**Background**

Workshops that trim buckles, badges and shoe ornaments still glue many rhinestones by hand. They need a floor-standing machine that dots glue on the work and sets eight stones at a stroke. One seated operator loads the work and refills the stones. We sell directly to these workshops, about 150 machines a year, as a middle-priced product.

**Goals**

- Handle SS12 stones, 3.0 to 3.2 mm across and under 1 g each, and set them within 0.1 mm.
- Cross from supply to work with a set of eight in 0.6 s or less, not counting lifting and lowering.
- Hold at least 2,500 stones. When half are used, the rest must come within reach in 1 s without the operator.
- Take pieces up to 45 × 50 mm, eight at a time, changed without tools.
- Set stones square on faces that slope up to 25° forwards or backwards.
- Carry 8 kg of work and its holder, spread evenly.

**Constraints**

- At most 1,450 mm wide, 1,100 mm deep, 1,600 mm high and 500 kg.
- Knee room at least 700 mm wide and 300 mm deep. The operator may lean on the front with 300 N.
- Supply: 220 V, 50 Hz, 1.8 kW at most; compressed air at 0.6 MPa through 8 mm tube.
- Glue comes in 10 ml syringe barrels, 19 mm outside.
- Indoor workshop, 10 to 35 °C.
- Electrical equipment to IEC 60204-1, with a lockable main switch and an emergency stop.
- The maker is a machine builder with its own sheet-metal and machining shop. No dies or moulds can be paid for at this volume.

# The design

**What the brief comes down to**

Four cases size the machine: the crossing between stones and work, the reach onto a sloping face, the alignment of eight tools with eight workpieces, and the operator's weight on the front. Coordinates below are x to the right, y rearward from the column faces and z up from the floor.

**Moving eight stones across**

1. **The heads move; the work and stones stand still.** The gantry carries Y, then X, then Z. The alternative is a fixed bridge over a sled with table and trays. That sled would be over 550 mm long and sweep more than 850 mm. It would also drag the 8 kg load, the tilt drive and the tray air lines to and fro. Its mass of about 28 kg saves little against the gantry's estimated 38 kg.

2. **Y and X use 16 mm ball screws of 20 mm lead with 400 W servos.** At 3,000 rpm they run at 1,000 mm/s.
   - The longest crossing is 306 mm, from the front of a nest tilted 30° to the last row of pockets.
   - At 6 m/s² it takes 0.306 + 1/6 = 0.47 s. A 10 mm lead would need 0.61 s at full speed alone, so it loses.
   - Thrust is 0.9 × 2π × 1.27 / 0.020 = 359 N. The gantry needs 38 × 6 = 228 N, which leaves 131 N for rotor, screw and friction. X moves about 16 kg and needs 96 N.

3. **The fixed bearing block has a toe.** Peak thrust of 1,074 N acts 75 mm above the seat, a moment of 81 N m. One row of two screws would take about 3.7 kN each; the second row under the toe brings the worst screw to about 1.1 kN.

4. **The beam is a flat 232 × 24 mm aluminium plate on two 20 mm rails, 810 mm apart.** With 16 kg at mid-span it sags 157 × 810³ / (48 × 69,000 × 267,000) = 0.09 mm. That is a height error, which the sprung nozzles absorb. If all 16 kg hung at the nozzles, 210 mm ahead of the X rails' middle, the 33 N m would load each front block with about 190 N, little for a 20 mm guide.

**Eight tools on one bar**

5. **One Z axis serves all heads, and each nozzle floats 4 mm on a spring.** Eight separate lifts would add eight drives to the moving mass. The spring gives about 0.9 N at rest, above the 0.6 N by which the vacuum lifts the quill, and 1.9 N at full float.

6. **Z has a 5 mm lead, a 200 W servo and a brake.** Its 724 N faces 69 N of head weight. It reaches 82 mm down because the low edge of a nest at 30° lies 81 mm below the raised tips.

7. **The pitch is 70 mm, with a syringe midway between nozzles.** The 28 mm motor and the 30 mm syringe clamp then pass with 6 mm between them. Hollow motor shafts carry the vacuum and turn the stones.

8. **Two 16 mm air cylinders lower all needles by 20 mm.** Raised, the needles sit 10 mm above the nozzle tips; lowered, 10 mm below. Fixed needles would either hit the trays when picking or fail to reach the work when gluing.

9. **Head bar, trays, table and fixture are all aluminium.** Over the 490 mm between outer nozzles, a steel bar above an aluminium fixture would drift 0.06 mm in 10 K.

**Stones that change places**

10. **Two trays of 1,536 pockets each swap, one passing over the other.** Leaving both still and sending the gantry to the rear one adds 150 mm, and the crossing becomes 0.62 s. The upper carrier clears the lower tray by 6 mm and its thumb screws by 2 mm. Each cylinder moves 150 mm at 200 mm/s, so a change takes 0.75 s.

11. **Pockets are holes in thin laser-cut sheet, bonded into milled wells.** Drilling 1,536 shallow pockets in every tray would take far more machine time.

**Work that tilts**

12. **The table hangs on trunnions and works to 30° each way, with stops at 32°.** With 8 kg centred 60 mm above and 10 mm behind the axis, 30° rearward needs 78 × (0.030 + 0.009) = 3.0 N m. The braked geared stepper gives 7 N m.

13. **The fixture drops onto two tapered pins, and three fingers on one rock shaft hold it.** One cylinder works them. Opened 20.5°, the fingers clear the strip's edge by 1.5 mm, so it lifts straight out.

**What carries it all**

14. **The frame is welded 60 × 60 × 6 mm steel tube under a steel bed milled to 22 mm.** Risers, tray rails and Y bearing blocks share one milled face, so the weld need not be accurate.

15. **The cabinet is 1.9 mm steel sheet.** A 30 × 15 × 2 mm tube stiffens the front of the shelf: 300 N at mid-span gives 92 MPa and 3.5 mm of sag.

**Making 150 a year**

- Tube is sawn and drilled, then welded and powder-coated.
- Sheet is laser-cut and bent with an inside radius of one thickness.
- Plates and blocks are milled from 6061. Y and X share motor plates and bearing blocks, which doubles the batches.
- Nozzle parts are turned; bores that must align are finished in one chucking.
- Bought: guides, screws, bearings, motors, cylinders, valves, syringes, switchgear and hinges.

**Cables and hoses**

- Leads and air tubes for the gantry rise through the bed into a Y chain, then an X chain, both of 75 mm bend radius.
- Tubes and motor leads hang in loops from slide to head; their slack serves the Z stroke.
- The emergency stop drops two contactors in series. Motors and valves lose power, brakes close and the air vents. Check valves keep air in the clamp and in the needles' lift.

**Order of assembly and service**

1. Weld the base; fit feet, castors, electrical backplate and shelf.
2. Build the bed on the bench, since the riser screws enter from below. Add Y drive and work table, then bolt it down.
3. Add the trays. Run each back before tightening its rod nut, so that the rod finds its own line.
4. Set on the gantry, Z slide and head. Cables are drawn in as each group goes on.
5. Fit hood, lid and doors.

Side doors and a rear hatch open the base. Holes through the frame rails reach the screws of the Y bearing blocks.

**Check against the brief**

The changes asked for below are still missing from the model that follows; they hold up its release.

| Target | Verdict |
|---|---|
| Eight stones at a stroke, SS12 | Eight heads and 3.3 mm pockets are there; sure picking is to be tested |
| Within 0.1 mm | Missed: a piece 50 mm long can lie (60 − 50) / 2 = 5 mm off centre in its nest. Each nest needs an insert that locates and holds its piece, a new set for every shape of work; how it grips the piece and leaves its face free has to be worked out. The rest is to be tested; nozzle play alone gives 0.033 mm, and the table's sag 0.10 mm on a slope |
| Crossing in 0.6 s | 0.47 s calculated on an estimated mass; to be tested |
| 2,500 stones | Met: 3,072 |
| New supply in 1 s | 0.75 s as throttled; to be tested |
| Pieces 45 × 50 mm, no tools | Nests of 50 × 60 mm have the room; that the inserts leave enough of it and let pieces be changed by hand is to be tested |
| Slope of 25° | Met: 30° |
| 8 kg on the table | The tilt drive holds it: 3.0 of 7 N m. With free ends the table sags 5 × 78 × 710³ / (384 × 69,000 × 20,160) = 0.26 mm, which shifts stones on a 25° face by 0.26 × cos 25° × sin 25° = 0.10 mm; it must get a rib underneath |
| Size | Met: 1,299 × 964 × 1,428 mm over handles and knobs |
| 500 kg | 450 kg estimated; to be weighed |
| Knee room | Met: 850 mm wide, 345 mm deep |
| 300 N on the front | 92 of 235 MPa in the shelf's tube; its welds, the shelf's edge and the door still to come are to be tested |
| 1.8 kW; air at 0.6 MPa | Motors and 24 V supply total 1,350 W of output; the inlet takes 8 mm tube and the cylinders need 0.35 MPa or less; power draw and air flow are to be tested |
| IEC 60204-1 | Main switch and stop are fitted; the stop needs a yellow ground, and the yellow reset button must become white; the rest is to be tested |
| 10 ml barrels, 19 mm outside | Met: sleeves are bored 19.5 mm |
| 10 to 35 °C | To be tested; 15 K above assembly the aluminium beam outgrows the steel bed by 0.14 mm between the Y rails, and the guides' side load has to be worked out |
| No dies or moulds | Met: no piece we make is cast, stamped or moulded |
| Middle price | Not costed; to be done before release |

Trade-offs I accept, except where I name a change:

- Two average crossings of 225 mm and four Z strokes of about 55 mm, all at 6 m/s², take about 1.8 s, so output stays below about 16,000 stones an hour, and gluing lowers it further. Shorter lifts are the first thing to tune.
- The front is open, with no door or light curtain. Hands can reach moving heads, so this needs a risk assessment before sale. An interlocked door must close the front, with the shelf's three push buttons moved outside it, and stay locked until heads, trays, table and clamp have stopped; it will lengthen each change of work. How it opens before a seated operator, and what senses that all have stopped, has to be worked out.
- Nothing senses a missed stone, and the nozzle motors run open loop. Each suction line must get a vacuum switch that stops the machine on a miss.
- The shelf's tube leaves 588 mm above the floor, which is low for some operators. The buyer has yet to say what height is needed; shelf and table would rise with it.
- The rock shaft can bow about 3 mm at its middle under an even clamping load. With the fingers in line, the outer two therefore do most of the holding; a middle finger set 3 mm lower would catch the strip on release. Whether two hold 8 kg at 30° has to be worked out.
- Venting all the air would also take the force off the clamp and free the work on a tilted table. A pilot-operated check valve beside the valve island therefore traps the air in the clamp's closing line; its hand release, for service, is behind the right knee cover. How long so small a cylinder keeps its grip is to be tested.

design.py (build123d, millimetres) builds the pieces and their assembly, and ends with product, the parts list, where each made piece names the folder of its shop programs. Its other words: bodies: what moves as one, the first standing still; joins: how the copies of a body hold; joints: a tree, each at 0 in the pose drawn; stops: copies that meet at the end of a range; loops: pins that close a linkage; couples: gears, screws, belts and cables; springs: their two ends; cables: drawn only; order: each copy with the way it comes from, and how far; show: about six seconds of the product at work; along: threaded on before the wire is fixed; carries: the load of its use; yearly: how many are made in a year; spec: the ratings, loads, sizes and flows of such a product; drives: what moves each axis; tools: tool points with their payload. Part 1 of 6:

FILE: design.py
"""Eight-head rhinestone gluing and placing machine: a Y-X-Z gantry with eight turning nozzles and eight syringes, in a steel cabinet."""

import math
from collections import defaultdict, namedtuple
from functools import cache

from build123d import *


UP, DOWN, LEFT, RIGHT, FRONT, REAR = (0, 0, 1), (0, 0, -1), (-1, 0, 0), (1, 0, 0), (0, -1, 0), (0, 1, 0)
SIDES = (-1, 1)
CUT = Mode.SUBTRACT

# ---------------------------------------------------------------- Sizes

# Sheet and plate. Every bend has an inside radius of one thickness.
THIN, SKIN, THICK, FOOT_PLATE_T, PANE_T = 1.52, 1.9, 3.04, 9.53, 3
BED_STOCK, BED_T, BED_FIELD = 25.4, 22, 1090  # the plate as rolled, and the field that is milled flat on it

# Cabinet: x = 0 is its middle, y = 0 the face of the columns.
WIDTH, DEPTH, HEIGHT = 1250, 900, 1428
SKIRT_Z, WAIST_Z, LID_Z, SLOPE_Z = 120, 810, 1270, 1370
COLUMN_W, CONSOLE_W, CHAMFER = 200, 290, 42
COLUMN_SEAM, COLUMN_RETURN, HOOD_RETURN, REAR_RETURN = 64, 60, 20, 40
FLANGE_W, FLANGE_RUN, REAR_FLANGE_W = 35, (72, 888), 25
KNEE_Y, KNEE_TOP, KNEE_SCREW_PITCH = 350, 727, 305
HALF, BAY = WIDTH / 2, WIDTH / 2 - COLUMN_W
COVER_W, COVER_H, COVER_R, COVER_X, COVER_Z, COVER_HOLES = 308, 366, 45, 175, 354, (268, 298)
SHELF_Z, SHELF_Y, SHELF_LIP, SHELF_UPSTAND, SHELF_WING, LEDGE_W = 605, 5, 15, 32, 535, 30
SHELF_TUBE, SHELF_TUBE_WALL, SHELF_TUBE_R, SHELF_TUBE_Y = (30, 15), 2, 3, 35
ROOF_Z, FASCIA_Y, FASCIA_Z, FASCIA_RETURN, LID_SKIRT_Z = 1412, 120, 1381, 26, 1214
ROOF_W, ROOF_X = WIDTH - COLUMN_W - CONSOLE_W, (COLUMN_W - CONSOLE_W) / 2
REAR_WINDOW, REAR_WINDOW_Z, WINDOW_LAP = (666, 338), 998, 16
SIDE_WINDOW, SIDE_WINDOW_Y, SIDE_WINDOW_Z = (600, 290), 480, 1008
DOOR_W, DOOR_H, DOOR_Z, DOOR_GAP, DOOR_LAP, MULLION_Y, MULLION_W = 320, 534, 445, 0.6, 13, 452, 36
HINGE_OUT, HINGE_GAP, HINGE_LEAF, HINGE_SPAN, HINGE_REACH = 6.5, 6, 4, 400, 331
LOCK_PLATE, LOCK_Y, LOCK_HOLES, HANDLE_L = (28, 96, 6), 290, 76, 64
LOCK_D, LOCK_DEPTH, SPINDLE_D, SPINDLE_SQUARE, CAM_W, CAM_T, CAM_REACH = 22, 14, 12, 8, 18, 3, 35
HATCH, HATCH_Z, HATCH_LAP, FAN_X, FAN_Z, FAN_W, FAN_HOLES = (680, 450), 430, 20, 455, 470, 120, 105
INLET_X, INLET_Z = 455, 260
ISOLATOR_Z, ISOLATOR_W, ISOLATOR_HOLES, ISOLATOR_D, ISOLATOR_DEPTH = 625, 64, 48, 45, 60  # IEC 60204-1 wants the handle 600 mm up or more
PANE_STUD_D, PANE_HOLE, WASHER_T, EARTH_STUD_D, EARTH_WASHER_T, HOOD_EARTH_X = 4, 5.5, 0.8, 5, 0.6, 525

# Controls
GAUGE_WINDOW, GAUGE_PLATE_X, GAUGE_PLATE_Z = (140, 222), -505, 1061
GAUGE_X, REGULATOR_X, GAUGE_ROWS, GAUGE_D, REGULATOR_D = -32, 42, (67, -43), 54, 30
SCREEN, SCREEN_CUTOUT, CONSOLE_X, SCREEN_Z = (211, 160), (186, 134), 460, 1184
BUTTON_WINDOW, BUTTON_PLATE_Z, BUTTON_PITCH, BUTTON_ROWS, BUTTON_D = (208, 150), 989, 62, (48, -17), 19
USB_X, USB_Z, BADGE_WINDOW, LAMP_L, LAMP_X = 538, 861, (124, 40), 595, -55
BUTTON_BOX, BUTTON_BOX_X, BUTTON_BOX_Y, BOX_BUTTON_PITCH = (92, 70, 44), 377, 55, 27

# Frame
TUBE, TUBE_WALL, TUBE_R, VENT_D = 60, 6, 9, 6.5
POST_X, POST_YS = 570, (70, 830)
FRAME_Z, BED_Z = SKIRT_Z + SKIN + FOOT_PLATE_T, 750
FRAME_TOP, FRAME_Y = BED_Z - BED_T, KNEE_Y + SKIN
RAIL_ZS, CROSS_YS = (FRAME_Z + TUBE / 2, FRAME_TOP - TUBE / 2), (FRAME_Y + TUBE / 2, POST_YS[1])
CASTER_IN, CASTER_BACK, CASTER_HOLES = 28, 125, (50, 70)  # each wheel swivels clear of its raised foot
BED_HALF, BED_REAR, BED_EAR, BED_HOLE, BED_HOLE_Y, TRAY_HOLE_X, CABLE_HOLE = 585, 872, (375, 245), 50, 779, 120, 44
BACKPLATE_W, BACKPLATE_H, COLUMN_HOLE_X, COLUMN_HOLE_Z, SHELF_HOLE_Y = 880, 580, 495, 500, 125

# Profile rail guides, to catalogue sizes
Guide = namedtuple("Guide", "rail_w rail_h pitch screw sunk height block_w block_l across along thread lift")
HG20 = Guide(20, 17.5, 60, 5, 8.5, 30, 44, 77.5, 32, 36, 6, 4.6)
HG15 = Guide(15, 15, 60, 4, 5.3, 28, 34, 61, 26, 26, 5, 4.3)
MGN9 = Guide(9, 6.5, 20, 3, 3.5, 10, 20, 39.9, 15, 16, 3, 2)
SHOULDER = 2

# Ball screw drives, measured along the screw from the motor's flange
Drive = namedtuple("Drive", "d lead coupling tip end journal bearing seat tail tail_d tail_seat tail_w nut nut_l flange flange_t flats circle bolt bolt_angle")
SFS16 = Drive(16, 20, 16, 10, 35, 12, 66, 28, 542, 10, 26, 8, 28, 57, 48, 10, 40, 38, 5, 45)
SFU12 = Drive(12, 5, 14, 8, 34, 10, 61, 26, 228, 8, 16, 5, 22, 40, 42, 8, 30, 32, 4, 30)
SERVO_W, SERVO_SPIGOT, SERVO_CIRCLE, SERVO_SHAFT, SERVO_SHAFT_L, SERVO_EAR = 60, 50, 70, 14, 30, 7  # 60 mm servo flange
SERVO_L, BRAKE_SERVO_L, COUPLING_D, COUPLING_L, BEARING_W = 91, 100, 30, 35, 8
SCREW_H, PEDESTAL_W, MOTOR_PLATE_T, FIXED_T, FLOAT_T, FLOAT_LEAD = 75, 60, 15, 22, 24, 4
TOE_L, TOE_H, FIXED_ROWS, PEDESTAL_HOLES = 24, 18, 26, 40  # the fixed block's toe takes the tipping moment of the thrust
HOUSING_W, HOUSING_L, CAP_W, CAP_T, CAP_HOLES = 52, 40, 44, 7.94, 32
NUT_ROOM = 0.5  # a ball nut lies free in its bore, and its flange is tightened once the screw has centred it
CAP_GAP = 0.3  # the thrust bearings stand proud of their block by this, so that the cap clamps them
BUFFER_D, BUFFER_LS, BUFFER_H, RING_BUFFER_H = 25, (30, 45), 36, 10
OVERRUN = 20  # of the Y rails past each buffer, which gives 9 mm at full speed and thrust
FLAG_W, FLAG_H, SENSOR_GAP, X_FLAG_X = 8, 20, 28, -30
CHAIN_W, CHAIN_H, CHAIN_R, CHAIN_UPPER, CHAIN_LOWER, CHAIN_EAR = 46, 26, 75, 80, (-100, 270), 31
CHAIN_FEET = (CHAIN_LOWER[1] - 26, CHAIN_LOWER[1] - 8)

# Y axis
Y_RANGE, GANTRY_X, Y_GAUGE = (-90, 260), -45, 810
RISER_T, RISER_H, RISER_RUN, RISER_NOTCH = 30, 130, (215, 857), (25, 50)
PAD_W, PAD_L, PAD_T, PAD_Y, Y_BLOCK_SPAN = 88, 240, 16, 447, 150
Y_RAIL_L, Y_RAIL_Y = PAD_L + Y_RANGE[1] - Y_RANGE[0] + 2 * OVERRUN, PAD_Y + sum(Y_RANGE) / 2
Y_RAIL_XS = [GANTRY_X + s * Y_GAUGE / 2 for s in SIDES]
PAD_Z = BED_Z + RISER_H + HG20.height
Y_SCREW_X, Y_MOTOR_Y, Y_NUT_Y, Y_CHAIN_X, Y_CHAIN_Y = 420, 295, 523, 487, 480

# X axis
X_RANGE, HEAD_X = (-95, 105), -50  # at each end 12 mm are left to the riser, and the buffer gives 10 at full speed and thrust
BEAM_L, BEAM_W, BEAM_T, BEAM_Y = 830, 232, 24, 380
BEAM_TOP = PAD_Z + PAD_T + BEAM_T
SADDLE_W, SADDLE_T, X_GAUGE, X_BLOCK_SPAN, X_RAIL_L = 160, 15, 110, 80, 400
X_SCREW_Y, X_MOTOR_X, X_CHAIN_X, X_CHAIN_Y = BEAM_Y + SADDLE_W / 2, 268, -155, 573
X_CHAIN_SCREW_SHIFT = 2  # the chain bracket's screws stand to the left of its middle, clear of the guide block's screws in the saddle
SADDLE_Z = BEAM_TOP - SHOULDER + HG20.height
UPRIGHT_W, UPRIGHT_H, UPRIGHT_T, GUSSET_T, GUSSET_L, GUSSET_X = 154, 95, 12, 10, 66, 70

# Z axis
Z_RANGE, Z_SCREW_Y, Z_SCREW_H, Z_MOTOR_Z = (-82, 4), 340, 16, 1148
Z_BACK_W, Z_BACK_T, Z_BACK_Z, Z_TOP_T, Z_TOP_RUN = 124, 12, 840, 12, (-34, 88)
Z_GAUGE, SHORT_RAIL_L, Z_RAIL_Z, Z_BLOCK_SPAN = 84, 220, 950, 64
CARRIAGE_W, CARRIAGE_H, CARRIAGE_T, CARRIAGE_Z, RIB_X, RIB_W, RIB_H, RIB_RUN = 120, 113, 12, 932, 20, 8, 8, (970, 1040)
Z_PLATE_W, Z_PLATE_T, Z_PLATE_RUN = 98, 12, (890, 1042)
Z_COVER_Y, Z_COVER_Z, Z_FIXED_T, Z_FLOAT_T = 311, 880, 20, 12
Z_FACE_Y = Z_SCREW_Y + Z_SCREW_H
CARRIAGE_Y = Z_FACE_Y - HG15.height - CARRIAGE_T
Z_PLATE_Y = CARRIAGE_Y - RIB_H - Z_PLATE_T
BANK, BANK_X, BANK_YS, BANK_PITCH = (26, 48, 40), 48, (-9, 62), 8

# Head
HEADS, PITCH, NOZZLE_Y, TIP_Z, FLOAT, GLUE_STROKE = 8, 70, 250, 848, 4, 20
HEAD_BAR_L, HEAD_BAR_H, BAR_T, HEAD_BAR_Z = 556, 94, 10, 876
HEAD_BAR_REBATE = (6, 8)
HEAD_BAR_Y = Z_PLATE_Y - BAR_T
GLUE_BAR_L, GLUE_BAR_H, GLUE_BAR_X, GLUE_BAR_Z, LIFT_SPAN, MINI_RAIL_L = 542, 30, -43, 925, 410, 65
GLUE_BAR_Y = HEAD_BAR_Y - MGN9.height - BAR_T
LIFT_BRACKET_T, LIFT_D, LIFT_L = 8, 19, 70
NEMA11_W, NEMA11_L, NEMA11_HOLES, NEMA11_PILOT, NEMA11_SHAFT = 28, 45, 23, 22, 5  # NEMA 11 face
BRACKET_H, BRACKET_T = 41, 10  # heights from here on are above the nozzle's tip
HOLDER_RUN, HOLDER_FLOOR, SHAFT_END, HOLDER_SCREW_H, KEY_PIN_H = (9, 39), 14, 32, 35.5, 22.5
QUILL_D, QUILL_BODY_D, QUILL_BODY_L, QUILL_FLAT, QUILL_PLAY, KEY_PIN, PLAY = 3, 4, 10, 1.5, 0.03, (2.5, 6), 0.04
FILTER_L = 56
SYRINGE_D, SYRINGE_BORE, SYRINGE_FLANGE = 19, 16, (20, 32)  # 10 ml dispensing barrel
SLEEVE_D, SLEEVE_NECK, SLEEVE_RUN, CLAMP_W, CLAMP_T, CLAMP_H, NEEDLE_H = 26, 23, (28, 104), 30, 12, 86, 10
KEEPER_D, KEEPER_CORD, KEEPER_GROOVE, KEEPER_H = 22, 1.5, 2, 101  # an O-ring above the clamp keeps the slackened sleeve in it
NOZZLE_XS = [HEAD_X - PITCH / 4 + PITCH * (k - (HEADS - 1) / 2) for k in range(HEADS)]
SYRINGE_XS = [x + PITCH / 2 for x in NOZZLE_XS]

# Stone trays
TRAY_X, TRAY_Y, TRAY_STROKE = -65, 365, 150
CARRIER, TRAY, TRAY_STEP, TRAY_BLOCK_Y = (640, 140, 12), (580, 130, 6), 24, 40
LOWER_GAUGE, UPPER_GAUGE, NOTCH_X, NOTCH_W = 500, 680, 166, 84
POCKET_D, POCKET_DEPTH, POCKET_PITCH, POCKET_GRID = 3.3, 0.91, 5, (12, 16)  # for SS12 stones, 3.0 to 3.2 mm
TRAY_WELL, WELL_R, WELL_FLOOR, SIEVE_PLAY = (66, 92), 8, 3.5, 0.1
TRAY_ARM_L, TRAY_ARM_H, TRAY_ARM_REACH, LUG_Y, LUG_T, LUG_H, UPPER_CYLINDER_X = 80, 44, 46, 20, 12, 23, 316
CARRIER_STOP_RUN, CARRIER_STOP_HOLES = (-18, 30), 16
SHUTTLE_BODY, SHUTTLE_PORT_PITCH, LUG_WEB, LUG_GROOVE = (40, 26, 190), 22, 5, 16
CARRIER_Z = BED_Z + HG15.height

# Work table
TILT_Y, TILT_Z, TILT_RANGE = 200, 760, (-32, 32)  # from stop to stop; it works to 30 degrees each way
TABLE_X, TABLE_Y, TABLE_Z, TABLE = -59, 135, 776, (710, 140, 12)
CHEEK_T, TIE_W, TIE_Z, ARM_T = 12, 12, 684, 15
FIXTURE, FIXTURE_X, NEST, NEST_DEPTH, NEST_BACK, DOWEL_SPAN = (640, 120, 5), -52, (50, 60), 2, 10, 570
KEY_CORNER, FENCE_SPAN, FENCE_GAP = 12, 420, 0.8
HUB_D, HUB_T, HUB_SPIGOT, HUB_CIRCLE, GEARBOX_SPIGOT, GEARBOX_CIRCLE, TILT_MOTOR_L = 42, 21, 22, 31, 40, 52, 150
KEY_W, KEYWAY_TOP = 5, 9.3  # DIN 6885 for a 14 mm shaft
SHAFT_D, SHAFT_BORE, SHAFT_Y, SHAFT_Z, FINGER_XS, FINGER_W = 10, 10.02, 120, 771, (-352, -50, 252), 16
COLLAR_W = 10  # DIN 705 A10, with an M5 set screw
LEVER_L, LEVER_T, LEVER_X, CLAMP_STROKE, CLAMP_BODY, CLAMP_BODY_Z = 24, 8, 277, 9, (20, 32, 42), 702
TRUNNION_SEAT = 27.98  # N7 for a 6001 bearing
TILT_FLAG_R, TILT_FLAG_ANGLE, TILT_HOME = 42, 20, 31  # the flag stays in its sensor right up to the stop, so home always lies the same way
TILT_STOP_R, TILT_STOP_ANGLE, TILT_STOP_PIN, TILT_BUFFER_D, TILT_SLOT_W = 44, 6, (8, 45), 12, 13
CHEEK_XS = [TABLE_X + s * (TABLE[0] + CHEEK_T) / 2 for s in SIDES]

# Reamed holes for what is pressed in, and the hole and slot that drop over a pair of dowels
PRESS_SEAT, SLIP, SLOT_ROOM = {2.5: 2.48, 3: 2.98, 4: 3.98, 5: 4.97, 8: 7.97}, 0.02, 2
DOWEL_SEAT, BUSH_SEAT, PIN_SEAT, KEY_PIN_SEAT = PRESS_SEAT[5], 11.97, PRESS_SEAT[3], PRESS_SEAT[KEY_PIN[0]]
DOWEL_HOLE, DOWEL_SLOT, DOWEL_DEEP, DOWEL_LAND = 5.03, 9, 8, 0.8
KEY_PIN_Y = QUILL_FLAT + SLIP + KEY_PIN[0] / 2

# Electrics and air on the backplate: width, height and depth of each case
SERVO_DRIVE, TILT_DRIVER, NOZZLE_DRIVER, CONTROLLER = (40, 160, 150), (34, 118, 76), (45, 150, 100), (180, 120, 40)
SUPPLY, MAINS_FILTER, VALVE_ISLAND, CLAMP_CHECK, AIR_SET = (115, 215, 30), (50, 85, 40), (80, 90, 45), (26, 40, 42), (130, 150, 50)
BREAKER, CONTACTOR, SAFETY_RELAY, DC_BREAKER, TERMINALS, DIN_RAIL_L = (36, 82, 70), (45, 78, 85), (22.5, 100, 112), (18, 82, 70), (156, 52, 42), 380
NETS = {"L": 2, "N": 2, "switched L": 2, "switched N": 2, "PE": 5, "switched 24 V": 3, "24 V": 3, "0 V": 7}  # bridged ways of the terminal strip
STRIP_WAYS = sum(NETS.values())
BOARD, BOARD_HOLE_PITCH, STANDOFF_L = (190, 100, 1.6), (88, 90), 10
BOARD_PORTS = ((70, -36), (-45, -38), (-40, 36), (48, 36))  # headers for 24 V, the controller, the head's valves and the base's valves

# ISO metric screws: pitch, clearance hole, counterbore, cap head, button head, key
Thread = namedtuple("Thread", "pitch clear counterbore cap button key")
METRIC = {2.5: Thread(0.45, 2.9, 5, 4.5, 4.7, 2), 3: Thread(0.5, 3.4, 6.2, 5.5, 5.7, 2.5), 4: Thread(0.7, 4.5, 7.6, 7, 7.6, 3), 5: Thread(0.8, 5.5, 9.5, 8.5, 9.5, 4),
          6: Thread(1, 6.6, 11, 10, 10.5, 5), 8: Thread(1.25, 9, 14, 13, 14, 6), 10: Thread(1.5, 11, 17.5, 16, 17.5, 8)}
Clinch = namedtuple("Clinch", "hole body height")
CLINCH = {3: Clinch(4.2, 6.3, 1.5), 4: Clinch(5.4, 7.9, 2)}  # self-clinching nuts
QUARTER_BSP, QUARTER_BSP_PITCH = 13.157, 1.337  # G1/4, ISO 228
TAP_DRILL = {2.5: 2.05, 3: 2.5, 4: 3.3, 5: 4.2, 6: 5, 8: 6.8, 10: 8.5}


# ---------------------------------------------------------------- Places

def facing(way, x, y, z):
    """A place whose z axis points the given level way, with its y axis upward."""
    return Plane((x, y, z), x_dir=Vector(UP).cross(Vector(way)), z_dir=way).location


def upright(x, y, z):
    """A place on a face that looks forward, with its x axis upward."""
    return Plane((x, y, z), x_dir=UP, z_dir=FRONT).location


def lengthwise(x, y, z):
    """A place on a level face, with its x axis to the rear."""
    return Pos(x, y, z) * Rot(0, 0, 90)


def pair(distance, middle=0):
    return (middle - distance / 2, middle + distance / 2)


def row(count, pitch, middle=0):
    return [middle + pitch * (k - (count - 1) / 2) for k in range(count)]


def grid(*axes):
    """Every combination of the given coordinates; each is one number or several."""
    points = [()]
    for values in axes:
        points = [(*p, v) for p in points for v in (values if isinstance(values, (tuple, list)) else [values])]
    return points


def on_circle(diameter, z, angle=45):
    """Four points on a pitch circle, mirrored about both axes."""
    return grid(pair(diameter * math.cos(math.radians(angle))), pair(diameter * math.sin(math.radians(angle))), z)


HERE = Location()
CORNER_AT = {z: [Pos(s * HALF, 0, z) for s in SIDES] for z in (SKIRT_Z, WAIST_Z, LID_Z)}
POST_AT = [Pos(x, y, FRAME_Z) for x, y in grid(pair(2 * POST_X), POST_YS)]
FOOT_AT = [Pos(x, y, 0) for x, y in grid(pair(2 * POST_X), POST_YS)]
FOOT_PLATE_AT = [Pos(0, 0, -FOOT_PLATE_T / 2) * post * turn for post, turn in zip(POST_AT, (HERE, Rot(180, 0, 0), Rot(0, 180, 0), Rot(0, 0, 180)))]
CASTER_AT = [Pos(x, y, SKIRT_Z + SKIN) for x, y in grid(pair(2 * (POST_X - CASTER_IN)), (POST_YS[0] + CASTER_BACK, POST_YS[1] - CASTER_BACK))]
SIDE_RAIL_AT = [Pos(x, sum(POST_YS) / 2, z) for z, x in grid(RAIL_ZS, pair(2 * POST_X))]
FRONT_RAIL_AT, REAR_RAIL_AT = ([Pos(0, y, z) for z in RAIL_ZS] for y in CROSS_YS)
BED_AT, KNEE_AT, SHELF_AT = Pos(0, FRAME_Y, BED_Z), Pos(0, KNEE_Y, SKIRT_Z), Pos(0, 0, SHELF_Z)
COVER_AT = [facing(FRONT, s * COVER_X, KNEE_Y, COVER_Z) for s in SIDES]
LOWER_REAR_AT, HOOD_REAR_AT, LID_REAR_AT = Pos(0, DEPTH, SKIRT_Z), Pos(0, DEPTH, WAIST_Z), Pos(0, DEPTH - SKIN, LID_Z)
HATCH_AT = facing(REAR, 0, DEPTH, HATCH_Z)
FAN_AT = [facing(FRONT, s * FAN_X, DEPTH - SKIN, FAN_Z) for s in SIDES]
AIR_INLET_AT, GLAND_AT = (facing(REAR, s * INLET_X, DEPTH, INLET_Z) for s in SIDES)
ISOLATOR_AT = facing(REAR, INLET_X, DEPTH, ISOLATOR_Z)
DOOR_AT = [Plane((s * (HALF + HINGE_OUT), MULLION_Y + e * HINGE_REACH, DOOR_Z), x_dir=(s, 0, 0), z_dir=(0, 0, -s * e)).location for s, e in grid(SIDES, SIDES)]
HINGE_AT = [[door * Pos(0, 0, z) for z in pair(HINGE_SPAN)] for door in DOOR_AT]
LOCK_AT = [facing((s, 0, 0), *(door * Pos(-HINGE_LEAF, LOCK_Y, 0)).position) for door, (s, _) in zip(DOOR_AT, grid(SIDES, SIDES))]
CAM_AT = [lock * Rot(0, 0, 90 + 90 * s * e) for lock, (s, e) in zip(LOCK_AT, grid(SIDES, SIDES))]
CATCH_AT = [facing((s, 0, 0), s * HALF, MULLION_Y, DOOR_Z + 120) for s in SIDES]
SIDE_PANE_AT = [facing((-s, 0, 0), s * (HALF - SKIN), SIDE_WINDOW_Y, SIDE_WINDOW_Z) for s in SIDES]
REAR_PANE_AT = facing(FRONT, 0, DEPTH - SKIN, REAR_WINDOW_Z)
PANE_STUD_AT = [pane * Pos(p) for pane, (width, height) in zip((*SIDE_PANE_AT, REAR_PANE_AT), (SIDE_WINDOW, SIDE_WINDOW, REAR_WINDOW)) for p in grid(row(3, width / 2), pair(height + WINDOW_LAP), 0)]
ROOF_AT, LAMP_AT = Pos(ROOF_X, FASCIA_Y, ROOF_Z), Pos(LAMP_X, FASCIA_Y + 16, FASCIA_Z)
SLOPE_AT = Pos(0, 0, SLOPE_Z - LID_Z) * Rot(45, 0, 0)
BADGE_AT = Pos(CONSOLE_X, 0, LID_Z) * SLOPE_AT * Pos(0, 38, 0)
GAUGE_PLATE_AT, BUTTON_PLATE_AT = facing(FRONT, GAUGE_PLATE_X, SKIN, GAUGE_PLATE_Z), facing(FRONT, CONSOLE_X, SKIN, BUTTON_PLATE_Z)
GAUGE_AT, REGULATOR_AT = ([GAUGE_PLATE_AT * Pos(x, y, 0) for y in GAUGE_ROWS] for x in (GAUGE_X, REGULATOR_X))
REGULATOR_PORTS = grid(0, pair(18), -55)
BUTTON_AT = [BUTTON_PLATE_AT * Pos(x, y, 0) for y, x in grid(BUTTON_ROWS, row(3, BUTTON_PITCH))]
SCREEN_AT, USB_AT = facing(FRONT, CONSOLE_X, 0, SCREEN_Z), facing(FRONT, USB_X, 0, USB_Z)
BUTTON_BOX_AT = Pos(BUTTON_BOX_X, BUTTON_BOX_Y, SHELF_Z)

BACKPLATE_Y = FRAME_Y + TUBE + SKIN
BACKPLATE_AT = facing(REAR, 0, BACKPLATE_Y, sum(RAIL_ZS) / 2)
DRIVE_ROW_Z, MAINS_ROW_Z, DUCT_Z = 565, 300, 440
SERVO_DRIVE_AT = [facing(REAR, x, BACKPLATE_Y, DRIVE_ROW_Z) for x in (380, 320, 260)]
NOZZLE_DRIVER_AT = [facing(REAR, x, BACKPLATE_Y, DRIVE_ROW_Z) for x in (110, 40)]
TILT_DRIVER_AT, CONTROLLER_AT, BOARD_AT = (facing(REAR, x, BACKPLATE_Y, DRIVE_ROW_Z) for x in (185, -115, -320))
DIN_RAIL_AT, MAINS_FILTER_AT, EARTH_AT = (facing(REAR, x, BACKPLATE_Y, MAINS_ROW_Z) for x in (200, -40, 415))
SUPPLY_AT = facing(REAR, -316, BACKPLATE_Y, MAINS_ROW_Z) * Rot(0, 0, 90)
BREAKER_AT, *CONTACTOR_AT, SAFETY_RELAY_AT, DC_BREAKER_AT, TERMINALS_AT = (DIN_RAIL_AT * Pos(x, 0, 0) for x in (-155, -110, -61, -23, 2, 94))
EARTH_STUD_AT = [EARTH_AT, facing(FRONT, HOOD_EARTH_X, DEPTH - SKIN, LID_SKIRT_Z - 70), facing(FRONT, HOOD_EARTH_X, DEPTH - 2 * SKIN, LID_SKIRT_Z + 30),
                 *[facing((-s, 0, 0), s * (HALF - SKIN), MULLION_Y + e * HINGE_REACH, DOOR_Z + 80) for s, e in grid(SIDES, SIDES)],
                 *[door * facing(LEFT, -HINGE_LEAF - SKIN, 60, 0) for door in DOOR_AT]]
BOARD_HOLES = grid(row(3, BOARD_HOLE_PITCH[0]), pair(BOARD_HOLE_PITCH[1]))
DUCT_AT = facing(REAR, 0, BACKPLATE_Y, DUCT_Z)
AIR_SET_AT, VALVE_ISLAND_AT = (facing(FRONT, s * COVER_X, BACKPLATE_Y - SKIN, 310) for s in SIDES)
CLAMP_CHECK_AT = VALVE_ISLAND_AT * Pos(90, 18, 0) * Rot(0, 0, 90)  # in line with the island's two ports for the clamp
GROMMET_AT = [place for x in pair(2 * COLUMN_HOLE_X) for place in (facing(FRONT, x, FRAME_Y + TUBE_R + SKIN, COLUMN_HOLE_Z), Pos(x, SHELF_HOLE_Y, SHELF_Z - SKIN / 2))]
BED_HOLE_AT = [Pos(x, BED_HOLE_Y, BED_Z) for x in (Y_CHAIN_X, TRAY_HOLE_X)]
BED_CLAMP_HOLES = grid(pair(2 * BED_HALF - 40), row(3, 190, 220))

RISER_AT = [Pos(x, RISER_RUN[0], BED_Z) for x in Y_RAIL_XS]
Y_RAIL_AT = [lengthwise(x, Y_RAIL_Y, BED_Z + RISER_H) for x in Y_RAIL_XS]
Y_BLOCK_AT = [lengthwise(x, y, BED_Z + RISER_H) for x, y in grid(Y_RAIL_XS, pair(Y_BLOCK_SPAN, PAD_Y))]
PAD_AT = [Pos(x, PAD_Y, PAD_Z) for x in Y_RAIL_XS]
BEAM_AT = Pos(GANTRY_X, BEAM_Y, BEAM_TOP)
X_RAIL_AT = [Pos(HEAD_X, y, BEAM_TOP - SHOULDER) for y in pair(X_GAUGE, X_SCREW_Y)]
X_BLOCK_AT = [rail * Pos(x, 0, 0) for rail in X_RAIL_AT for x in pair(X_BLOCK_SPAN)]
SADDLE_AT, UPRIGHT_AT = Pos(HEAD_X, X_SCREW_Y, SADDLE_Z), Pos(HEAD_X, BEAM_Y, SADDLE_Z)
GUSSET_AT = [Pos(x, BEAM_Y, SADDLE_Z + SADDLE_T) for x in pair(2 * GUSSET_X, HEAD_X)]
Y_DRIVE_AT = facing(REAR, Y_SCREW_X, Y_MOTOR_Y, BED_Z + SCREW_H)
X_DRIVE_AT = facing(LEFT, X_MOTOR_X, X_SCREW_Y, BEAM_TOP + SCREW_H)
Z_DRIVE_AT = Plane((HEAD_X, Z_SCREW_Y, Z_MOTOR_Z), x_dir=RIGHT, z_dir=DOWN).location
DRIVE_AT = [Y_DRIVE_AT, X_DRIVE_AT]
FIXED_AT, FLOAT_AT = ([drive * Pos(0, 0, along) for drive in DRIVE_AT] for along in (SFS16.bearing, SFS16.tail))
NUT_AT = [Y_DRIVE_AT * Pos(0, 0, Y_NUT_Y - Y_MOTOR_Y + HOUSING_L / 2), X_DRIVE_AT * Pos(0, 0, X_MOTOR_X - HEAD_X + HOUSING_L / 2)]
Z_FIXED_AT, Z_FLOAT_AT = (Z_DRIVE_AT * Pos(0, 0, along) for along in (SFU12.bearing, SFU12.tail))
Y_BUFFER_AT, X_BUFFER_AT = ([near * Pos(0, BUFFER_H - SCREW_H, FIXED_T), far * Pos(0, BUFFER_H - SCREW_H, -FLOAT_LEAD) * Rot(180, 0, 0)] for near, far in zip(FIXED_AT, FLOAT_AT))
CHAIN_AT = [lengthwise(Y_CHAIN_X, Y_CHAIN_Y, BED_Z), Pos(X_CHAIN_X, X_CHAIN_Y, BEAM_TOP)]
CHAIN_TOP = 2 * CHAIN_R + CHAIN_H
CHAIN_END_AT = [chain * Pos(CHAIN_UPPER - 10, 0, CHAIN_TOP) for chain in CHAIN_AT]
Z_BACK_AT, Z_TOP_AT = Pos(HEAD_X, Z_FACE_Y, Z_BACK_Z), Pos(HEAD_X, Z_SCREW_Y, Z_MOTOR_Z)
Z_RAIL_AT = [upright(x, Z_FACE_Y, Z_RAIL_Z) for x in pair(Z_GAUGE, HEAD_X)]
Z_BLOCK_AT = [upright(x, Z_FACE_Y, z) for x, z in grid(pair(Z_GAUGE, HEAD_X), pair(Z_BLOCK_SPAN, CARRIAGE_Z + CARRIAGE_H / 2))]
CARRIAGE_AT = Pos(HEAD_X, Z_SCREW_Y, CARRIAGE_Z + CARRIAGE_H)
Z_COVER_AT, Z_PLATE_AT = Pos(HEAD_X, Z_COVER_Y, Z_COVER_Z), Pos(HEAD_X, Z_PLATE_Y, Z_PLATE_RUN[0])
EJECTOR_AT, GLUE_VALVE_AT = ([Z_TOP_AT * Pos(s * BANK_X, y, 0) for s in SIDES] for y in BANK_YS)
JUNCTION_AT, LIFT_VALVE_AT = (facing((s, 0, 0), HEAD_X + s * (Z_BACK_W / 2 + THIN), 334, 1105) for s in SIDES)
TEE_AT, CHECK_VALVE_AT = [LIFT_VALVE_AT * Pos(0, y, 18) for y in pair(12)], LIFT_VALVE_AT * facing(RIGHT, 13.5, 0, 7)
TILT_SENSOR_AT, TILT_FLAG_AT = (facing(LEFT, Y_RAIL_XS[1] - RISER_T / 2 - ARM_T, TILT_Y, TILT_Z) * Rot(0, 0, turn - 90 - TILT_FLAG_ANGLE) * Pos(0, TILT_FLAG_R, 0) for turn in (0, TILT_HOME))
HOME_AT, LIMIT_AT = ([lengthwise(Y_SCREW_X, Y_NUT_Y + y, BED_Z), Pos(HEAD_X + X_FLAG_X + x, X_SCREW_Y, BEAM_TOP)] for y, x in zip(Y_RANGE, X_RANGE))
SENSOR_AT = [*HOME_AT, upright(HEAD_X, Z_COVER_Y, Z_PLATE_RUN[1] + Z_RANGE[1] + FLAG_H - 2), TILT_SENSOR_AT]
FLAG_AT = [lengthwise(Y_SCREW_X, Y_NUT_Y, BED_Z + SENSOR_GAP) * Rot(180, 0, 0), SADDLE_AT * Pos(X_FLAG_X, 0, 0) * Rot(180, 0, 0), lengthwise(HEAD_X, Z_PLATE_Y + FLAG_W / 2, Z_PLATE_RUN[1])]

HEAD_BAR_AT, GLUE_BAR_AT = Pos(HEAD_X, HEAD_BAR_Y, HEAD_BAR_Z), Pos(GLUE_BAR_X, GLUE_BAR_Y, GLUE_BAR_Z)
NOZZLE_AT, SYRINGE_AT = ([Pos(x, NOZZLE_Y, TIP_Z) for x in xs] for xs in (NOZZLE_XS, SYRINGE_XS))
STEPPER_AT = [nozzle * Pos(0, 0, BRACKET_H + BRACKET_T) for nozzle in NOZZLE_AT]
SLEEVE_CLAMP_AT = [syringe * Pos(0, 0, CLAMP_H) for syringe in SYRINGE_AT]
MINI_BLOCK_AT = [upright(x, HEAD_BAR_Y, GLUE_BAR_Z + GLUE_BAR_H / 2) for x in (NOZZLE_XS[2], NOZZLE_XS[6])]
MINI_RAIL_AT = [place * Pos(-8, 0, 0) for place in MINI_BLOCK_AT]
LIFT_AT = [Pos(x, GLUE_BAR_Y + BAR_T / 2, HEAD_BAR_Z + HEAD_BAR_H + LIFT_BRACKET_T) for x in pair(LIFT_SPAN, GLUE_BAR_X)]
LIFT_REACH = HEAD_BAR_Z + HEAD_BAR_H + LIFT_BRACKET_T - GLUE_BAR_Z - GLUE_BAR_H

CARRIER_AT = [Pos(TRAY_X, TRAY_Y, CARRIER_Z), Pos(TRAY_X, TRAY_Y + TRAY_STROKE, CARRIER_Z + TRAY_STEP)]
TRAY_AT = [carrier * Pos(0, CARRIER[1] / 2, CARRIER[2]) for carrier in CARRIER_AT]
TRAY_RAIL_AT = [lengthwise(x, TRAY_Y + TRAY_BLOCK_Y + TRAY_STROKE / 2, BED_Z) for gauge in (LOWER_GAUGE, UPPER_GAUGE) for x in pair(gauge, TRAY_X)]
TRAY_BLOCK_AT = [rail * Pos(way * TRAY_STROKE / 2, 0, 0) for rail, way in zip(TRAY_RAIL_AT, (-1, -1, 1, 1))]
TRAY_ARM_AT = [Pos(x, TRAY_Y + TRAY_STROKE, CARRIER_Z) for x in pair(UPPER_GAUGE, TRAY_X)]
CARRIER_STOP_AT = [arm * facing(FRONT, 0, 0, TRAY_STEP + CARRIER[2] / 2) * Rot(0, 0, 90 + 90 * s) for s, arm in zip(SIDES, TRAY_ARM_AT)]
LUG_AT, UPPER_LUG_AT = CARRIER_AT[0] * Pos(0, LUG_Y, 0), Pos(UPPER_CYLINDER_X, TRAY_Y + TRAY_STROKE + LUG_Y, CARRIER_Z)
SHUTTLE_Z, SHUTTLE_NOSE = BED_Z + SHUTTLE_BODY[1] / 2, 8
SHUTTLE_AT = [facing(FRONT, x, TRAY_Y + TRAY_STROKE + LUG_Y + LUG_T + SHUTTLE_NOSE, SHUTTLE_Z) for x in (TRAY_X, UPPER_CYLINDER_X)]
SHUTTLE_PORTS = grid(pair(SHUTTLE_PORT_PITCH), 4, -SHUTTLE_BODY[2])
THROTTLE_AT = [cylinder * Pos(port) * Rot(0, 180, 0) for cylinder in SHUTTLE_AT for port in SHUTTLE_PORTS]

TABLE_AT = Pos(TABLE_X, TABLE_Y, TABLE_Z)
FIXTURE_AT = Pos(FIXTURE_X, TILT_Y, TABLE_Z + TABLE[2])
CHEEK_AT = [Pos(x, TILT_Y, TILT_Z) for x in CHEEK_XS]
ARM_AT = [Pos(x - RISER_T / 2, TILT_Y, TILT_Z) for x in Y_RAIL_XS]
HUB_AT = [facing((s, 0, 0), x + s * CHEEK_T / 2, TILT_Y, TILT_Z) for s, x in zip(SIDES, CHEEK_XS)]
TRUNNION_L = CHEEK_XS[0] - CHEEK_T / 2 - Y_RAIL_XS[0] + RISER_T / 2
GEARBOX_AT = facing(LEFT, Y_RAIL_XS[1] - RISER_T / 2, TILT_Y, TILT_Z)
TILT_STOP_AT = HUB_AT[1] * Rot(0, 0, TILT_STOP_ANGLE) * Pos(TILT_STOP_R, 0, -CHEEK_T)
TIE_AT, SHAFT_AT = Pos(TABLE_X, SHAFT_Y, TIE_Z + TIE_W / 2), Pos(TABLE_X, SHAFT_Y, SHAFT_Z)
FINGER_AT, LEVER_AT = [Pos(x, SHAFT_Y, SHAFT_Z) for x in FINGER_XS], Pos(LEVER_X, SHAFT_Y, SHAFT_Z)
BUSH_AT = [facing((-s, 0, 0), TABLE_X + s * TABLE[0] / 2, SHAFT_Y, SHAFT_Z) for s in SIDES]
COLLAR_AT = [bush * Pos(0, 0, 1.1) for bush in BUSH_AT]
CLAMP_CYLINDER_AT = Pos(TABLE_X + TABLE[0] / 2 - CLAMP_BODY[0] / 2, SHAFT_Y - LEVER_L, CLAMP_BODY_Z)
TRAY_DOWELS, FIXTURE_DOWELS = grid(pair(TRAY[0] - 30), TRAY[1] / 2 - 12), grid(pair(DOWEL_SPAN), FIXTURE[1] / 2 - 12)


# ---------------------------------------------------------------- Screw and dowel patterns

# Every screw on the gantry, the trays and the table gets medium thread-locker, except the thumb screws.
CAP, BUTTON, SET, THUMB = "Cap screw", "Button screw", "Set screw", "Thumb screw"
STANDARD = {CAP: "ISO4762", BUTTON: "ISO7380", SET: "ISO4026"}
SCREW_SEATS, NUT_SEATS, DOWEL_SEATS = defaultdict(list), defaultdict(list), defaultdict(list)


class Screws:
    """A pattern of like screws. The points lie on the outer face of what is clamped, in the coordinates of each place in `on`;
    `way` points out of that face, `through` is the thickness clamped, and `sunk` the depth of the counterbore.
    Screws that end in thin sheet give its thickness as `sheet`, and get a clinch nut behind it."""

    def __init__(self, kind, d, length, through, way, points, on=HERE, sunk=0, sheet=0):
        self.d, self.length, self.grip, self.sunk, self.sheet = d, length, through - sunk, sunk, sheet
        places = on if isinstance(on, list) else [on]
        self.seats = [place * Plane(point, z_dir=way).location * Pos(0, 0, -sunk) for place in places for point in points]
        stock = SCREW_SEATS[kind, d, length]
        self.copies = [f"{kind} M{d}x{length}-{len(stock) + k + 1}" for k in range(len(self.seats))]
        stock += self.seats
        self.nuts = {f"Clinch nut M{d}-{len(NUT_SEATS[d]) + k}": place * Pos(0, 0, -self.grip - sheet) * Rot(180, 0, 0) for k, place in enumerate(self.seats, 1) if sheet}
        NUT_SEATS[d] += self.nuts.values()


class Dowels:
    """A pattern of like dowel pins. The points lie on the face that they are pressed into, in the coordinates of each place in `on`;
    `way` points out of that face. They go in by half their length, or as `deep` says."""

    def __init__(self, d, length, way, points, on=HERE, deep=None):
        self.d, self.length, self.deep = d, length, deep or length / 2
        self.seats = [place * Plane(point, z_dir=way).location for place in (on if isinstance(on, list) else [on]) for point in points]
        stock = DOWEL_SEATS[d, length]
        self.copies = [f"Dowel {d}x{length}-{len(stock) + k + 1}" for k in range(len(self.seats))]
        stock += [place * Pos(0, 0, -self.deep) for place in self.seats]


def rail_holes(guide, length):
    return row(int((length - 15) // guide.pitch) + 1, guide.pitch)


def rail_screws(guide, length, screw_length, on):
    return Screws(CAP, guide.screw, screw_length, guide.rail_h, UP, grid(rail_holes(guide, length), 0, guide.rail_h), on, guide.sunk)


def block_screws(guide, screw_length, through, sunk, on):
    return Screws(CAP, guide.screw, screw_length, through, UP, grid(pair(guide.along), pair(guide.across), guide.height + through), on, sunk)


def case_screws(case, on):
    return Screws(BUTTON, 4, 8, 3, UP, grid(0, pair(case[1] + 12), 3), on, sheet=SKIN)


# Cabinet
CASTER_SCREWS = Screws(BUTTON, 6, 12, 4, DOWN, grid(*map(pair, CASTER_HOLES), -4), CASTER_AT)
BED_SCREWS = Screws(CAP, 6, 30, BED_T, UP, grid((-510, -200, 90, 525), CROSS_YS, BED_Z))
KNEE_SCREWS = [Screws(BUTTON, 5, 8, SKIN, FRONT, grid(row(3, KNEE_SCREW_PITCH), KNEE_Y, z)) for z in RAIL_ZS]
COVER_SCREWS = Screws(BUTTON, 4, 6, SKIN, UP, grid(*map(pair, COVER_HOLES), SKIN), COVER_AT, sheet=SKIN)
SHELF_SCREWS = Screws(BUTTON, 4, 6, THIN, UP, grid(pair(2 * BAY + 36), (110, 300), SHELF_Z), sheet=SKIN)
HOOD_SCREWS = Screws(CAP, 4, 6, SKIN, UP, grid(pair(WIDTH - 44), (140, 450, 760), WAIST_Z + SKIN), sheet=SKIN)
LID_SCREWS = Screws(CAP, 4, 6, SKIN, DOWN, grid(pair(WIDTH - 44), (140, 450, 760), LID_Z - SKIN), sheet=SKIN)
HATCH_SCREWS = Screws(BUTTON, 4, 6, SKIN, UP, grid(row(3, HATCH[0] / 2), pair(HATCH[1] + HATCH_LAP), SKIN), HATCH_AT, sheet=SKIN)
FAN_SCREWS = Screws(BUTTON, 4, 8, SKIN, DOWN, grid(pair(FAN_HOLES), pair(FAN_HOLES), -SKIN), FAN_AT)
HINGE_SCREWS = [Screws(BUTTON, 4, 8, HINGE_LEAF, RIGHT, grid(HINGE_LEAF - HINGE_OUT, -14, pair(24)), door, sheet=SKIN) for door in HINGE_AT]
DOOR_SCREWS = [Screws(BUTTON, 4, 8, HINGE_LEAF, RIGHT, grid(0, 25, pair(24)), door, sheet=SKIN) for door in HINGE_AT]
LOCK_SCREWS = [Screws(BUTTON, 4, 6, SKIN, DOWN, grid(0, pair(LOCK_HOLES), -SKIN), lock) for lock in LOCK_AT]
CAM_SCREWS = [Screws(BUTTON, 6, 12, CAM_T, DOWN, [(0, 0, -LOCK_DEPTH - CAM_T)], lock) for lock in LOCK_AT]
ISOLATOR_SCREWS = Screws(BUTTON, 4, 8, 4, UP, grid(pair(ISOLATOR_HOLES), pair(ISOLATOR_HOLES), 4), ISOLATOR_AT, sheet=SKIN)
CATCH_SCREWS = Screws(BUTTON, 4, 8, SKIN, UP, grid(0, pair(16), 0), CATCH_AT)
LAMP_SCREWS = Screws(BUTTON, 4, 6, 2, DOWN, grid(pair(LAMP_L + 12), 0, -2), LAMP_AT, sheet=SKIN)
BADGE_SCREWS = Screws(BUTTON, 4, 6, SKIN, UP, grid(pair(BADGE_WINDOW[0] + 12), pair(BADGE_WINDOW[1] + 10), 0), BADGE_AT, sheet=SKIN)
GAUGE_PLATE_SCREWS = Screws(BUTTON, 4, 8, SKIN, UP, grid(pair(GAUGE_WINDOW[0] - 12), pair(GAUGE_WINDOW[1] + 13), SKIN), GAUGE_PLATE_AT, sheet=THICK)
BUTTON_PLATE_SCREWS = Screws(BUTTON, 4, 8, SKIN, UP, grid(pair(BUTTON_WINDOW[0] + 14), pair(BUTTON_WINDOW[1] - 30), SKIN), BUTTON_PLATE_AT, sheet=THICK)
GAUGE_HOLES = [(32 * math.sin(math.radians(a)), 32 * math.cos(math.radians(a))) for a in (0, 120, 240)]
GAUGE_SCREWS = Screws(BUTTON, 3, 8, 2, UP, [(*p, 2) for p in GAUGE_HOLES], GAUGE_AT, sheet=THICK)
SCREEN_HOLES = grid(pair(SCREEN_CUTOUT[0] + 13), pair(100))
SCREEN_SCREWS = Screws(BUTTON, 3, 5, SKIN, DOWN, [(*p, -SKIN) for p in SCREEN_HOLES], SCREEN_AT)
USB_SCREWS = Screws(BUTTON, 3, 8, SKIN, UP, grid(pair(30), 0, 0), USB_AT)
BUTTON_BOX_SCREWS = Screws(BUTTON, 4, 8, THIN, DOWN, grid(pair(50), 0, -THIN), BUTTON_BOX_AT)

# Backplate
BACKPLATE_SCREWS = Screws(CAP, 6, 10, SKIN, REAR, grid(row(4, 280), BACKPLATE_Y, RAIL_ZS))
CASE_SCREWS = [case_screws(case, place) for case, place in (
    (SERVO_DRIVE, SERVO_DRIVE_AT), (TILT_DRIVER, TILT_DRIVER_AT), (NOZZLE_DRIVER, NOZZLE_DRIVER_AT), (CONTROLLER, CONTROLLER_AT),
    (SUPPLY, SUPPLY_AT), (MAINS_FILTER, MAINS_FILTER_AT), (VALVE_ISLAND, VALVE_ISLAND_AT), (CLAMP_CHECK, CLAMP_CHECK_AT), (AIR_SET, AIR_SET_AT))]
DIN_RAIL_SCREWS = Screws(BUTTON, 4, 6, 1, UP, grid(pair(DIN_RAIL_L - 20), 0, 1), DIN_RAIL_AT, sheet=SKIN)
DUCT_SCREWS = Screws(BUTTON, 4, 6, 2, UP, grid(row(3, 380), 0, 2), DUCT_AT, sheet=SKIN)
BOARD_SCREWS = Screws(BUTTON, 3, 8, BOARD[2], UP, [(*p, STANDOFF_L - SKIN + BOARD[2]) for p in BOARD_HOLES], BOARD_AT)

# The Y and X ball screw drives, in that order
MOTOR_SCREWS = [Screws(CAP, 5, 16, SERVO_EAR, DOWN, on_circle(SERVO_CIRCLE, -SERVO_EAR), drive) for drive in (*DRIVE_AT, Z_DRIVE_AT)]
MOTOR_ROW, FIXED_ROW, FLOAT_ROW = MOTOR_PLATE_T / 2, SFS16.bearing + FIXED_T, SFS16.tail - FLOAT_LEAD + FLOAT_T / 2
PEDESTAL_SCREWS, TOE_SCREWS = ([Screws(CAP, 6, t - sunk + 13, t, FRONT, grid(pair(PEDESTAL_HOLES), -SCREW_H - t, rows), drive, sunk) for drive, t, sunk in zip(DRIVE_AT, (BED_T, BEAM_T), (0, 7))]
                               for rows in ((MOTOR_ROW, FIXED_ROW - FIXED_ROWS / 2, FLOAT_ROW), FIXED_ROW + FIXED_ROWS / 2))
BEARING_CAP_SCREWS = [Screws(CAP, 4, 16, CAP_T + CAP_GAP, DOWN, grid(pair(CAP_HOLES), pair(CAP_HOLES), -CAP_T), fixed) for fixed in FIXED_AT]
NUT_SCREWS = [Screws(CAP, 5, 20, SFS16.flange_t, UP, on_circle(SFS16.circle, SFS16.flange_t), nut) for nut in NUT_AT]
Y_HOUSING_SCREWS = Screws(CAP, 5, 20, PAD_T, UP, grid(pair(38, Y_SCREW_X), pair(24, Y_NUT_Y), PAD_Z + PAD_T), sunk=6)
X_HOUSING_SCREWS = Screws(CAP, 5, 16, SADDLE_T, DOWN, grid(pair(24), pair(38), 0), SADDLE_AT, 7)
CHAIN_FOOT_SCREWS = [Screws(BUTTON, 4, 10, 2, UP, grid(CHAIN_FEET, side * CHAIN_EAR, 2), chain) for chain, side in zip(CHAIN_AT, SIDES)]
CHAIN_END_SCREWS = [Screws(BUTTON, 4, 8, THICK, UP, grid(0, pair(24), THICK), end) for end in CHAIN_END_AT]
SENSOR_SCREWS = [Screws(CAP, 3, 8, 3, UP, grid(0, pair(20), 3), sensor, sheet=sheet) for sensor, sheet in zip(SENSOR_AT, (0, 0, THIN, 0))]
LIMIT_SCREWS = [Screws(CAP, 3, 8, 3, UP, grid(0, pair(20), 3), sensor) for sensor in LIMIT_AT]
FLAG_SCREWS = [Screws(BUTTON, 3, 8, THIN, UP, grid(0, (10, 17), THIN), flag) for flag in FLAG_AT]

# Gantry
RISER_SCREWS = Screws(CAP, 8, 35, BED_T, DOWN, grid(Y_RAIL_XS, row(4, 110, 605), FRAME_TOP))
Y_RAIL_SCREWS = rail_screws(HG20, Y_RAIL_L, 20, Y_RAIL_AT)
Y_BLOCK_SCREWS = block_screws(HG20, 14, PAD_T, 7, Y_BLOCK_AT)
BEAM_SCREWS = Screws(CAP, 6, 30, BEAM_T, UP, grid((*pair(Y_GAUGE - 8), *pair(Y_GAUGE - 64)), (35, 177), 0), BEAM_AT, 7)
Y_CHAIN_PLATE_SCREWS = Screws(BUTTON, 4, 10, THICK, UP, grid(0, (50, 70), THICK), CHAIN_END_AT[0])
X_RAIL_SCREWS = rail_screws(HG20, X_RAIL_L, 20, X_RAIL_AT)
X_BLOCK_SCREWS = block_screws(HG20, 14, SADDLE_T, 6, X_BLOCK_AT)
GUSSET_SCREWS = Screws(CAP, 5, 16, SADDLE_T, DOWN, grid(0, (25, 55), -SADDLE_T), GUSSET_AT, 7)
UPRIGHT_SCREWS = Screws(CAP, 5, 16, UPRIGHT_T, FRONT, grid(pair(2 * GUSSET_X), -UPRIGHT_T, (SADDLE_T / 2, 36, 66)), UPRIGHT_AT, 6)
X_CHAIN_BRACKET_SCREWS = Screws(BUTTON, 4, 10, THICK, REAR, grid(pair(16, X_CHAIN_X + CHAIN_UPPER - 10 - X_CHAIN_SCREW_SHIFT), BEAM_Y + SADDLE_W + THICK, SADDLE_Z + 5))

# Z slide
Z_BACK_SCREWS = Screws(CAP, 6, 20, UPRIGHT_T, REAR, grid(pair(44), 0, (30, 84)), UPRIGHT_AT)
Z_RAIL_SCREWS = rail_screws(HG15, SHORT_RAIL_L, 16, Z_RAIL_AT)
Z_BLOCK_SCREWS = block_screws(HG15, 10, CARRIAGE_T, 6, Z_BLOCK_AT)

Z_FIXED_SCREWS = Screws(CAP, 5, 16, Z_BACK_T, FRONT, grid(pair(58), -Z_SCREW_H - Z_BACK_T, Z_FIXED_T / 2), Z_FIXED_AT, 6)
Z_FLOAT_SCREWS = Screws(CAP, 4, 16, Z_BACK_T, FRONT, grid(pair(30), -Z_SCREW_H - Z_BACK_T, Z_FLOAT_T / 2 - 1), Z_FLOAT_AT, 5)
Z_CAP_SCREWS = Screws(CAP, 4, 16, CAP_T + CAP_GAP, DOWN, grid(pair(40), 0, -CAP_T), Z_FIXED_AT)
Z_NUT_SCREWS = Screws(CAP, 4, 16, SFU12.flange_t, UP, on_circle(SFU12.circle, SFU12.flange_t, SFU12.bolt_angle), CARRIAGE_AT)
Z_TOP_SCREWS = Screws(CAP, 5, 16, Z_TOP_T, UP, grid((*pair(76), *pair(108)), Z_SCREW_H + Z_BACK_T / 2, 0), Z_TOP_AT, 6)
Z_COVER_SCREWS = [Screws(BUTTON, 3, 8, THIN, (s, 0, 0), grid(HEAD_X + s * (Z_BACK_W / 2 + THIN), Z_FACE_Y + Z_BACK_T / 2, (895, 1100))) for s in SIDES]
BANK_SCREWS = Screws(CAP, 3, 12, 6, UP, [(-9, -19, 6), (9, 19, 6)], EJECTOR_AT + GLUE_VALVE_AT)
SIDE_UNIT_SCREWS = Screws(CAP, 3, 25, 18, UP, grid(0, pair(30), 18), [JUNCTION_AT, LIFT_VALVE_AT], sheet=THIN)
Z_PLATE_SCREWS = Screws(CAP, 4, 16, Z_PLATE_T, FRONT, grid(pair(2 * RIB_X, HEAD_X), Z_PLATE_Y, (977, 1023)), sunk=5)

# Head
HEAD_BAR_SCREWS = Screws(CAP, 5, 14, Z_PLATE_T, REAR, grid(pair(76, HEAD_X), Z_PLATE_Y + Z_PLATE_T, (910, 958)), sunk=6)
BRACKET_SCREWS = Screws(CAP, 4, 12, BAR_T, REAR, grid(pair(9), Z_PLATE_Y - NOZZLE_Y, -BRACKET_T / 2), STEPPER_AT, 5)
STEPPER_SCREWS = Screws(CAP, 2.5, 14, BRACKET_T, DOWN, grid(pair(NEMA11_HOLES), pair(NEMA11_HOLES), -BRACKET_T), STEPPER_AT)
HOLDER_SCREWS = [Screws(SET, 3, 3, -1, FRONT, [(0, -NEMA11_SHAFT / 2 - 3, HOLDER_SCREW_H)], nozzle) for nozzle in NOZZLE_AT]
MINI_RAIL_SCREWS = rail_screws(MGN9, MINI_RAIL_L, 10, MINI_RAIL_AT)
MINI_BLOCK_SCREWS = block_screws(MGN9, 8, BAR_T, 4.5, MINI_BLOCK_AT)
LIFT_BRACKET_SCREWS = Screws(CAP, 4, 16, LIFT_BRACKET_T, UP, grid(pair(10), MGN9.height + BAR_T, 0), LIFT_AT)
SLEEVE_CLAMP_SCREWS = Screws(CAP, 3, 10, BAR_T, REAR, grid(pair(CLAMP_W - 7), GLUE_BAR_Y + BAR_T - NOZZLE_Y, CLAMP_T / 2), SLEEVE_CLAMP_AT, 4.5)
SLEEVE_SCREWS = Screws(THUMB, 4, 8, 0, FRONT, [(0, -(SLEEVE_NECK - PLAY) / 2 - 8, CLAMP_T / 2)], SLEEVE_CLAMP_AT)
NOSE_SCREWS = Screws(CAP, 3, 4, 0, FRONT, [(0, -9, SLEEVE_RUN[0] + 4)], SYRINGE_AT)

# Trays
TRAY_RAIL_SCREWS = rail_screws(HG15, SHORT_RAIL_L, 16, TRAY_RAIL_AT)
LOWER_CARRIER_SCREWS = block_screws(HG15, 10, CARRIER[2], 6, TRAY_BLOCK_AT[:2])
TRAY_ARM_SCREWS = block_screws(HG15, 35, TRAY_ARM_H, 13, TRAY_BLOCK_AT[2:])
UPPER_CARRIER_SCREWS = Screws(BUTTON, 4, 16, TRAY_ARM_H - TRAY_STEP - CARRIER[2], UP, grid(pair(CARRIER[0] - 28), (15, 65), TRAY_ARM_H - TRAY_STEP), CARRIER_AT[1])
CARRIER_STOP_SCREWS = Screws(CAP, 4, 10, THICK, UP, grid(pair(CARRIER_STOP_HOLES), 0, THICK), CARRIER_STOP_AT)
LUG_SCREWS, UPPER_LUG_SCREWS = (Screws(CAP, 4, 16, CARRIER[2], UP, grid(pair(24), LUG_T / 2, CARRIER[2]), lug, 5) for lug in (LUG_AT, UPPER_LUG_AT))
SHUTTLE_HOLES = grid(pair(30), (-15, 15 - SHUTTLE_BODY[2]))
SHUTTLE_SCREWS = [Screws(CAP, 4, 25, SHUTTLE_BODY[1], REAR, [(x, SHUTTLE_BODY[1] / 2, z) for x, z in SHUTTLE_HOLES], shuttle, 8) for shuttle in SHUTTLE_AT]
TRAY_SCREWS = [Screws(THUMB, 4, 12, TRAY[2], UP, grid(pair(2 * NOTCH_X), 10 - TRAY[1] / 2, TRAY[2]), tray) for tray in TRAY_AT]

# Work table
TABLE_SCREWS = [Screws(BUTTON, 5, 20, CHEEK_T, (s, 0, 0), grid(x + s * CHEEK_T / 2, (143, 235, 262), TABLE_Z + TABLE[2] / 2)) for s, x in zip(SIDES, CHEEK_XS)]
TIE_SCREWS = Screws(CAP, 4, 16, TIE_W, DOWN, grid(CHEEK_XS, SHAFT_Y, TIE_Z), sunk=4.5)
HUB_SCREWS = [Screws(CAP, 4, 20, CHEEK_T, DOWN, on_circle(HUB_CIRCLE, -CHEEK_T), hub) for hub in HUB_AT]
HUB_SET_SCREW = Screws(SET, 5, 12, -3, FRONT, [(0, -SERVO_SHAFT / 2 - 12, HUB_T / 2)], HUB_AT[1])
GEARBOX_SCREWS = Screws(CAP, 5, 16, ARM_T, UP, on_circle(GEARBOX_CIRCLE, ARM_T), GEARBOX_AT, 6)
ARM_SCREWS = Screws(CAP, 6, 20, ARM_T, LEFT, grid(-ARM_T, (95, 130), (3, 27)), ARM_AT, 7)
TILT_COVER_SCREWS = Screws(BUTTON, 4, 6, THIN, REAR, grid(10, SERVO_W / 2 + THIN, (-26, -52)), GEARBOX_AT)
CLAMP_CYLINDER_SCREWS = Screws(CAP, 4, 30, CLAMP_BODY[0], LEFT, grid(-CLAMP_BODY[0] / 2, pair(24), 14), CLAMP_CYLINDER_AT)
FINGER_SCREWS = Screws(SET, 5, 5, -1, FRONT, [(0, -SHAFT_D / 2 - 5, 0)], FINGER_AT)
COLLAR_SCREWS = Screws(SET, 5, 5, -1, REAR, [(0, SHAFT_D / 2 + 5, COLLAR_W / 2)], COLLAR_AT)

# Earth screws, each with a toothed washer on a spot that is kept free of anodising
GANTRY_EARTH_SCREWS = Screws(BUTTON, 5, 8, EARTH_WASHER_T, DOWN, grid((-4, -22), -45, -EARTH_WASHER_T), X_DRIVE_AT)
SLIDE_EARTH_SCREW = Screws(BUTTON, 5, 8, EARTH_WASHER_T, REAR, [(HEAD_X + 20, Z_FACE_Y + Z_BACK_T + EARTH_WASHER_T, 1100)])
EARTH_SCREW_AT = [place * Pos(0, 0, -EARTH_WASHER_T) for place in GANTRY_EARTH_SCREWS.seats + SLIDE_EARTH_SCREW.seats]

# Dowels locate each joint from the bed to the nozzles; the left pad has none, and follows its rail
RISER_DOWELS = Dowels(5, 16, UP, grid(Y_RAIL_XS, (385, 825), BED_Z))
PEDESTAL_DOWELS = [Dowels(5, 16, REAR, grid(pair(PEDESTAL_HOLES / 2), -SCREW_H, (MOTOR_ROW, FLOAT_ROW)) + grid(pair(PEDESTAL_HOLES), -SCREW_H, FIXED_ROW), drive) for drive in DRIVE_AT]
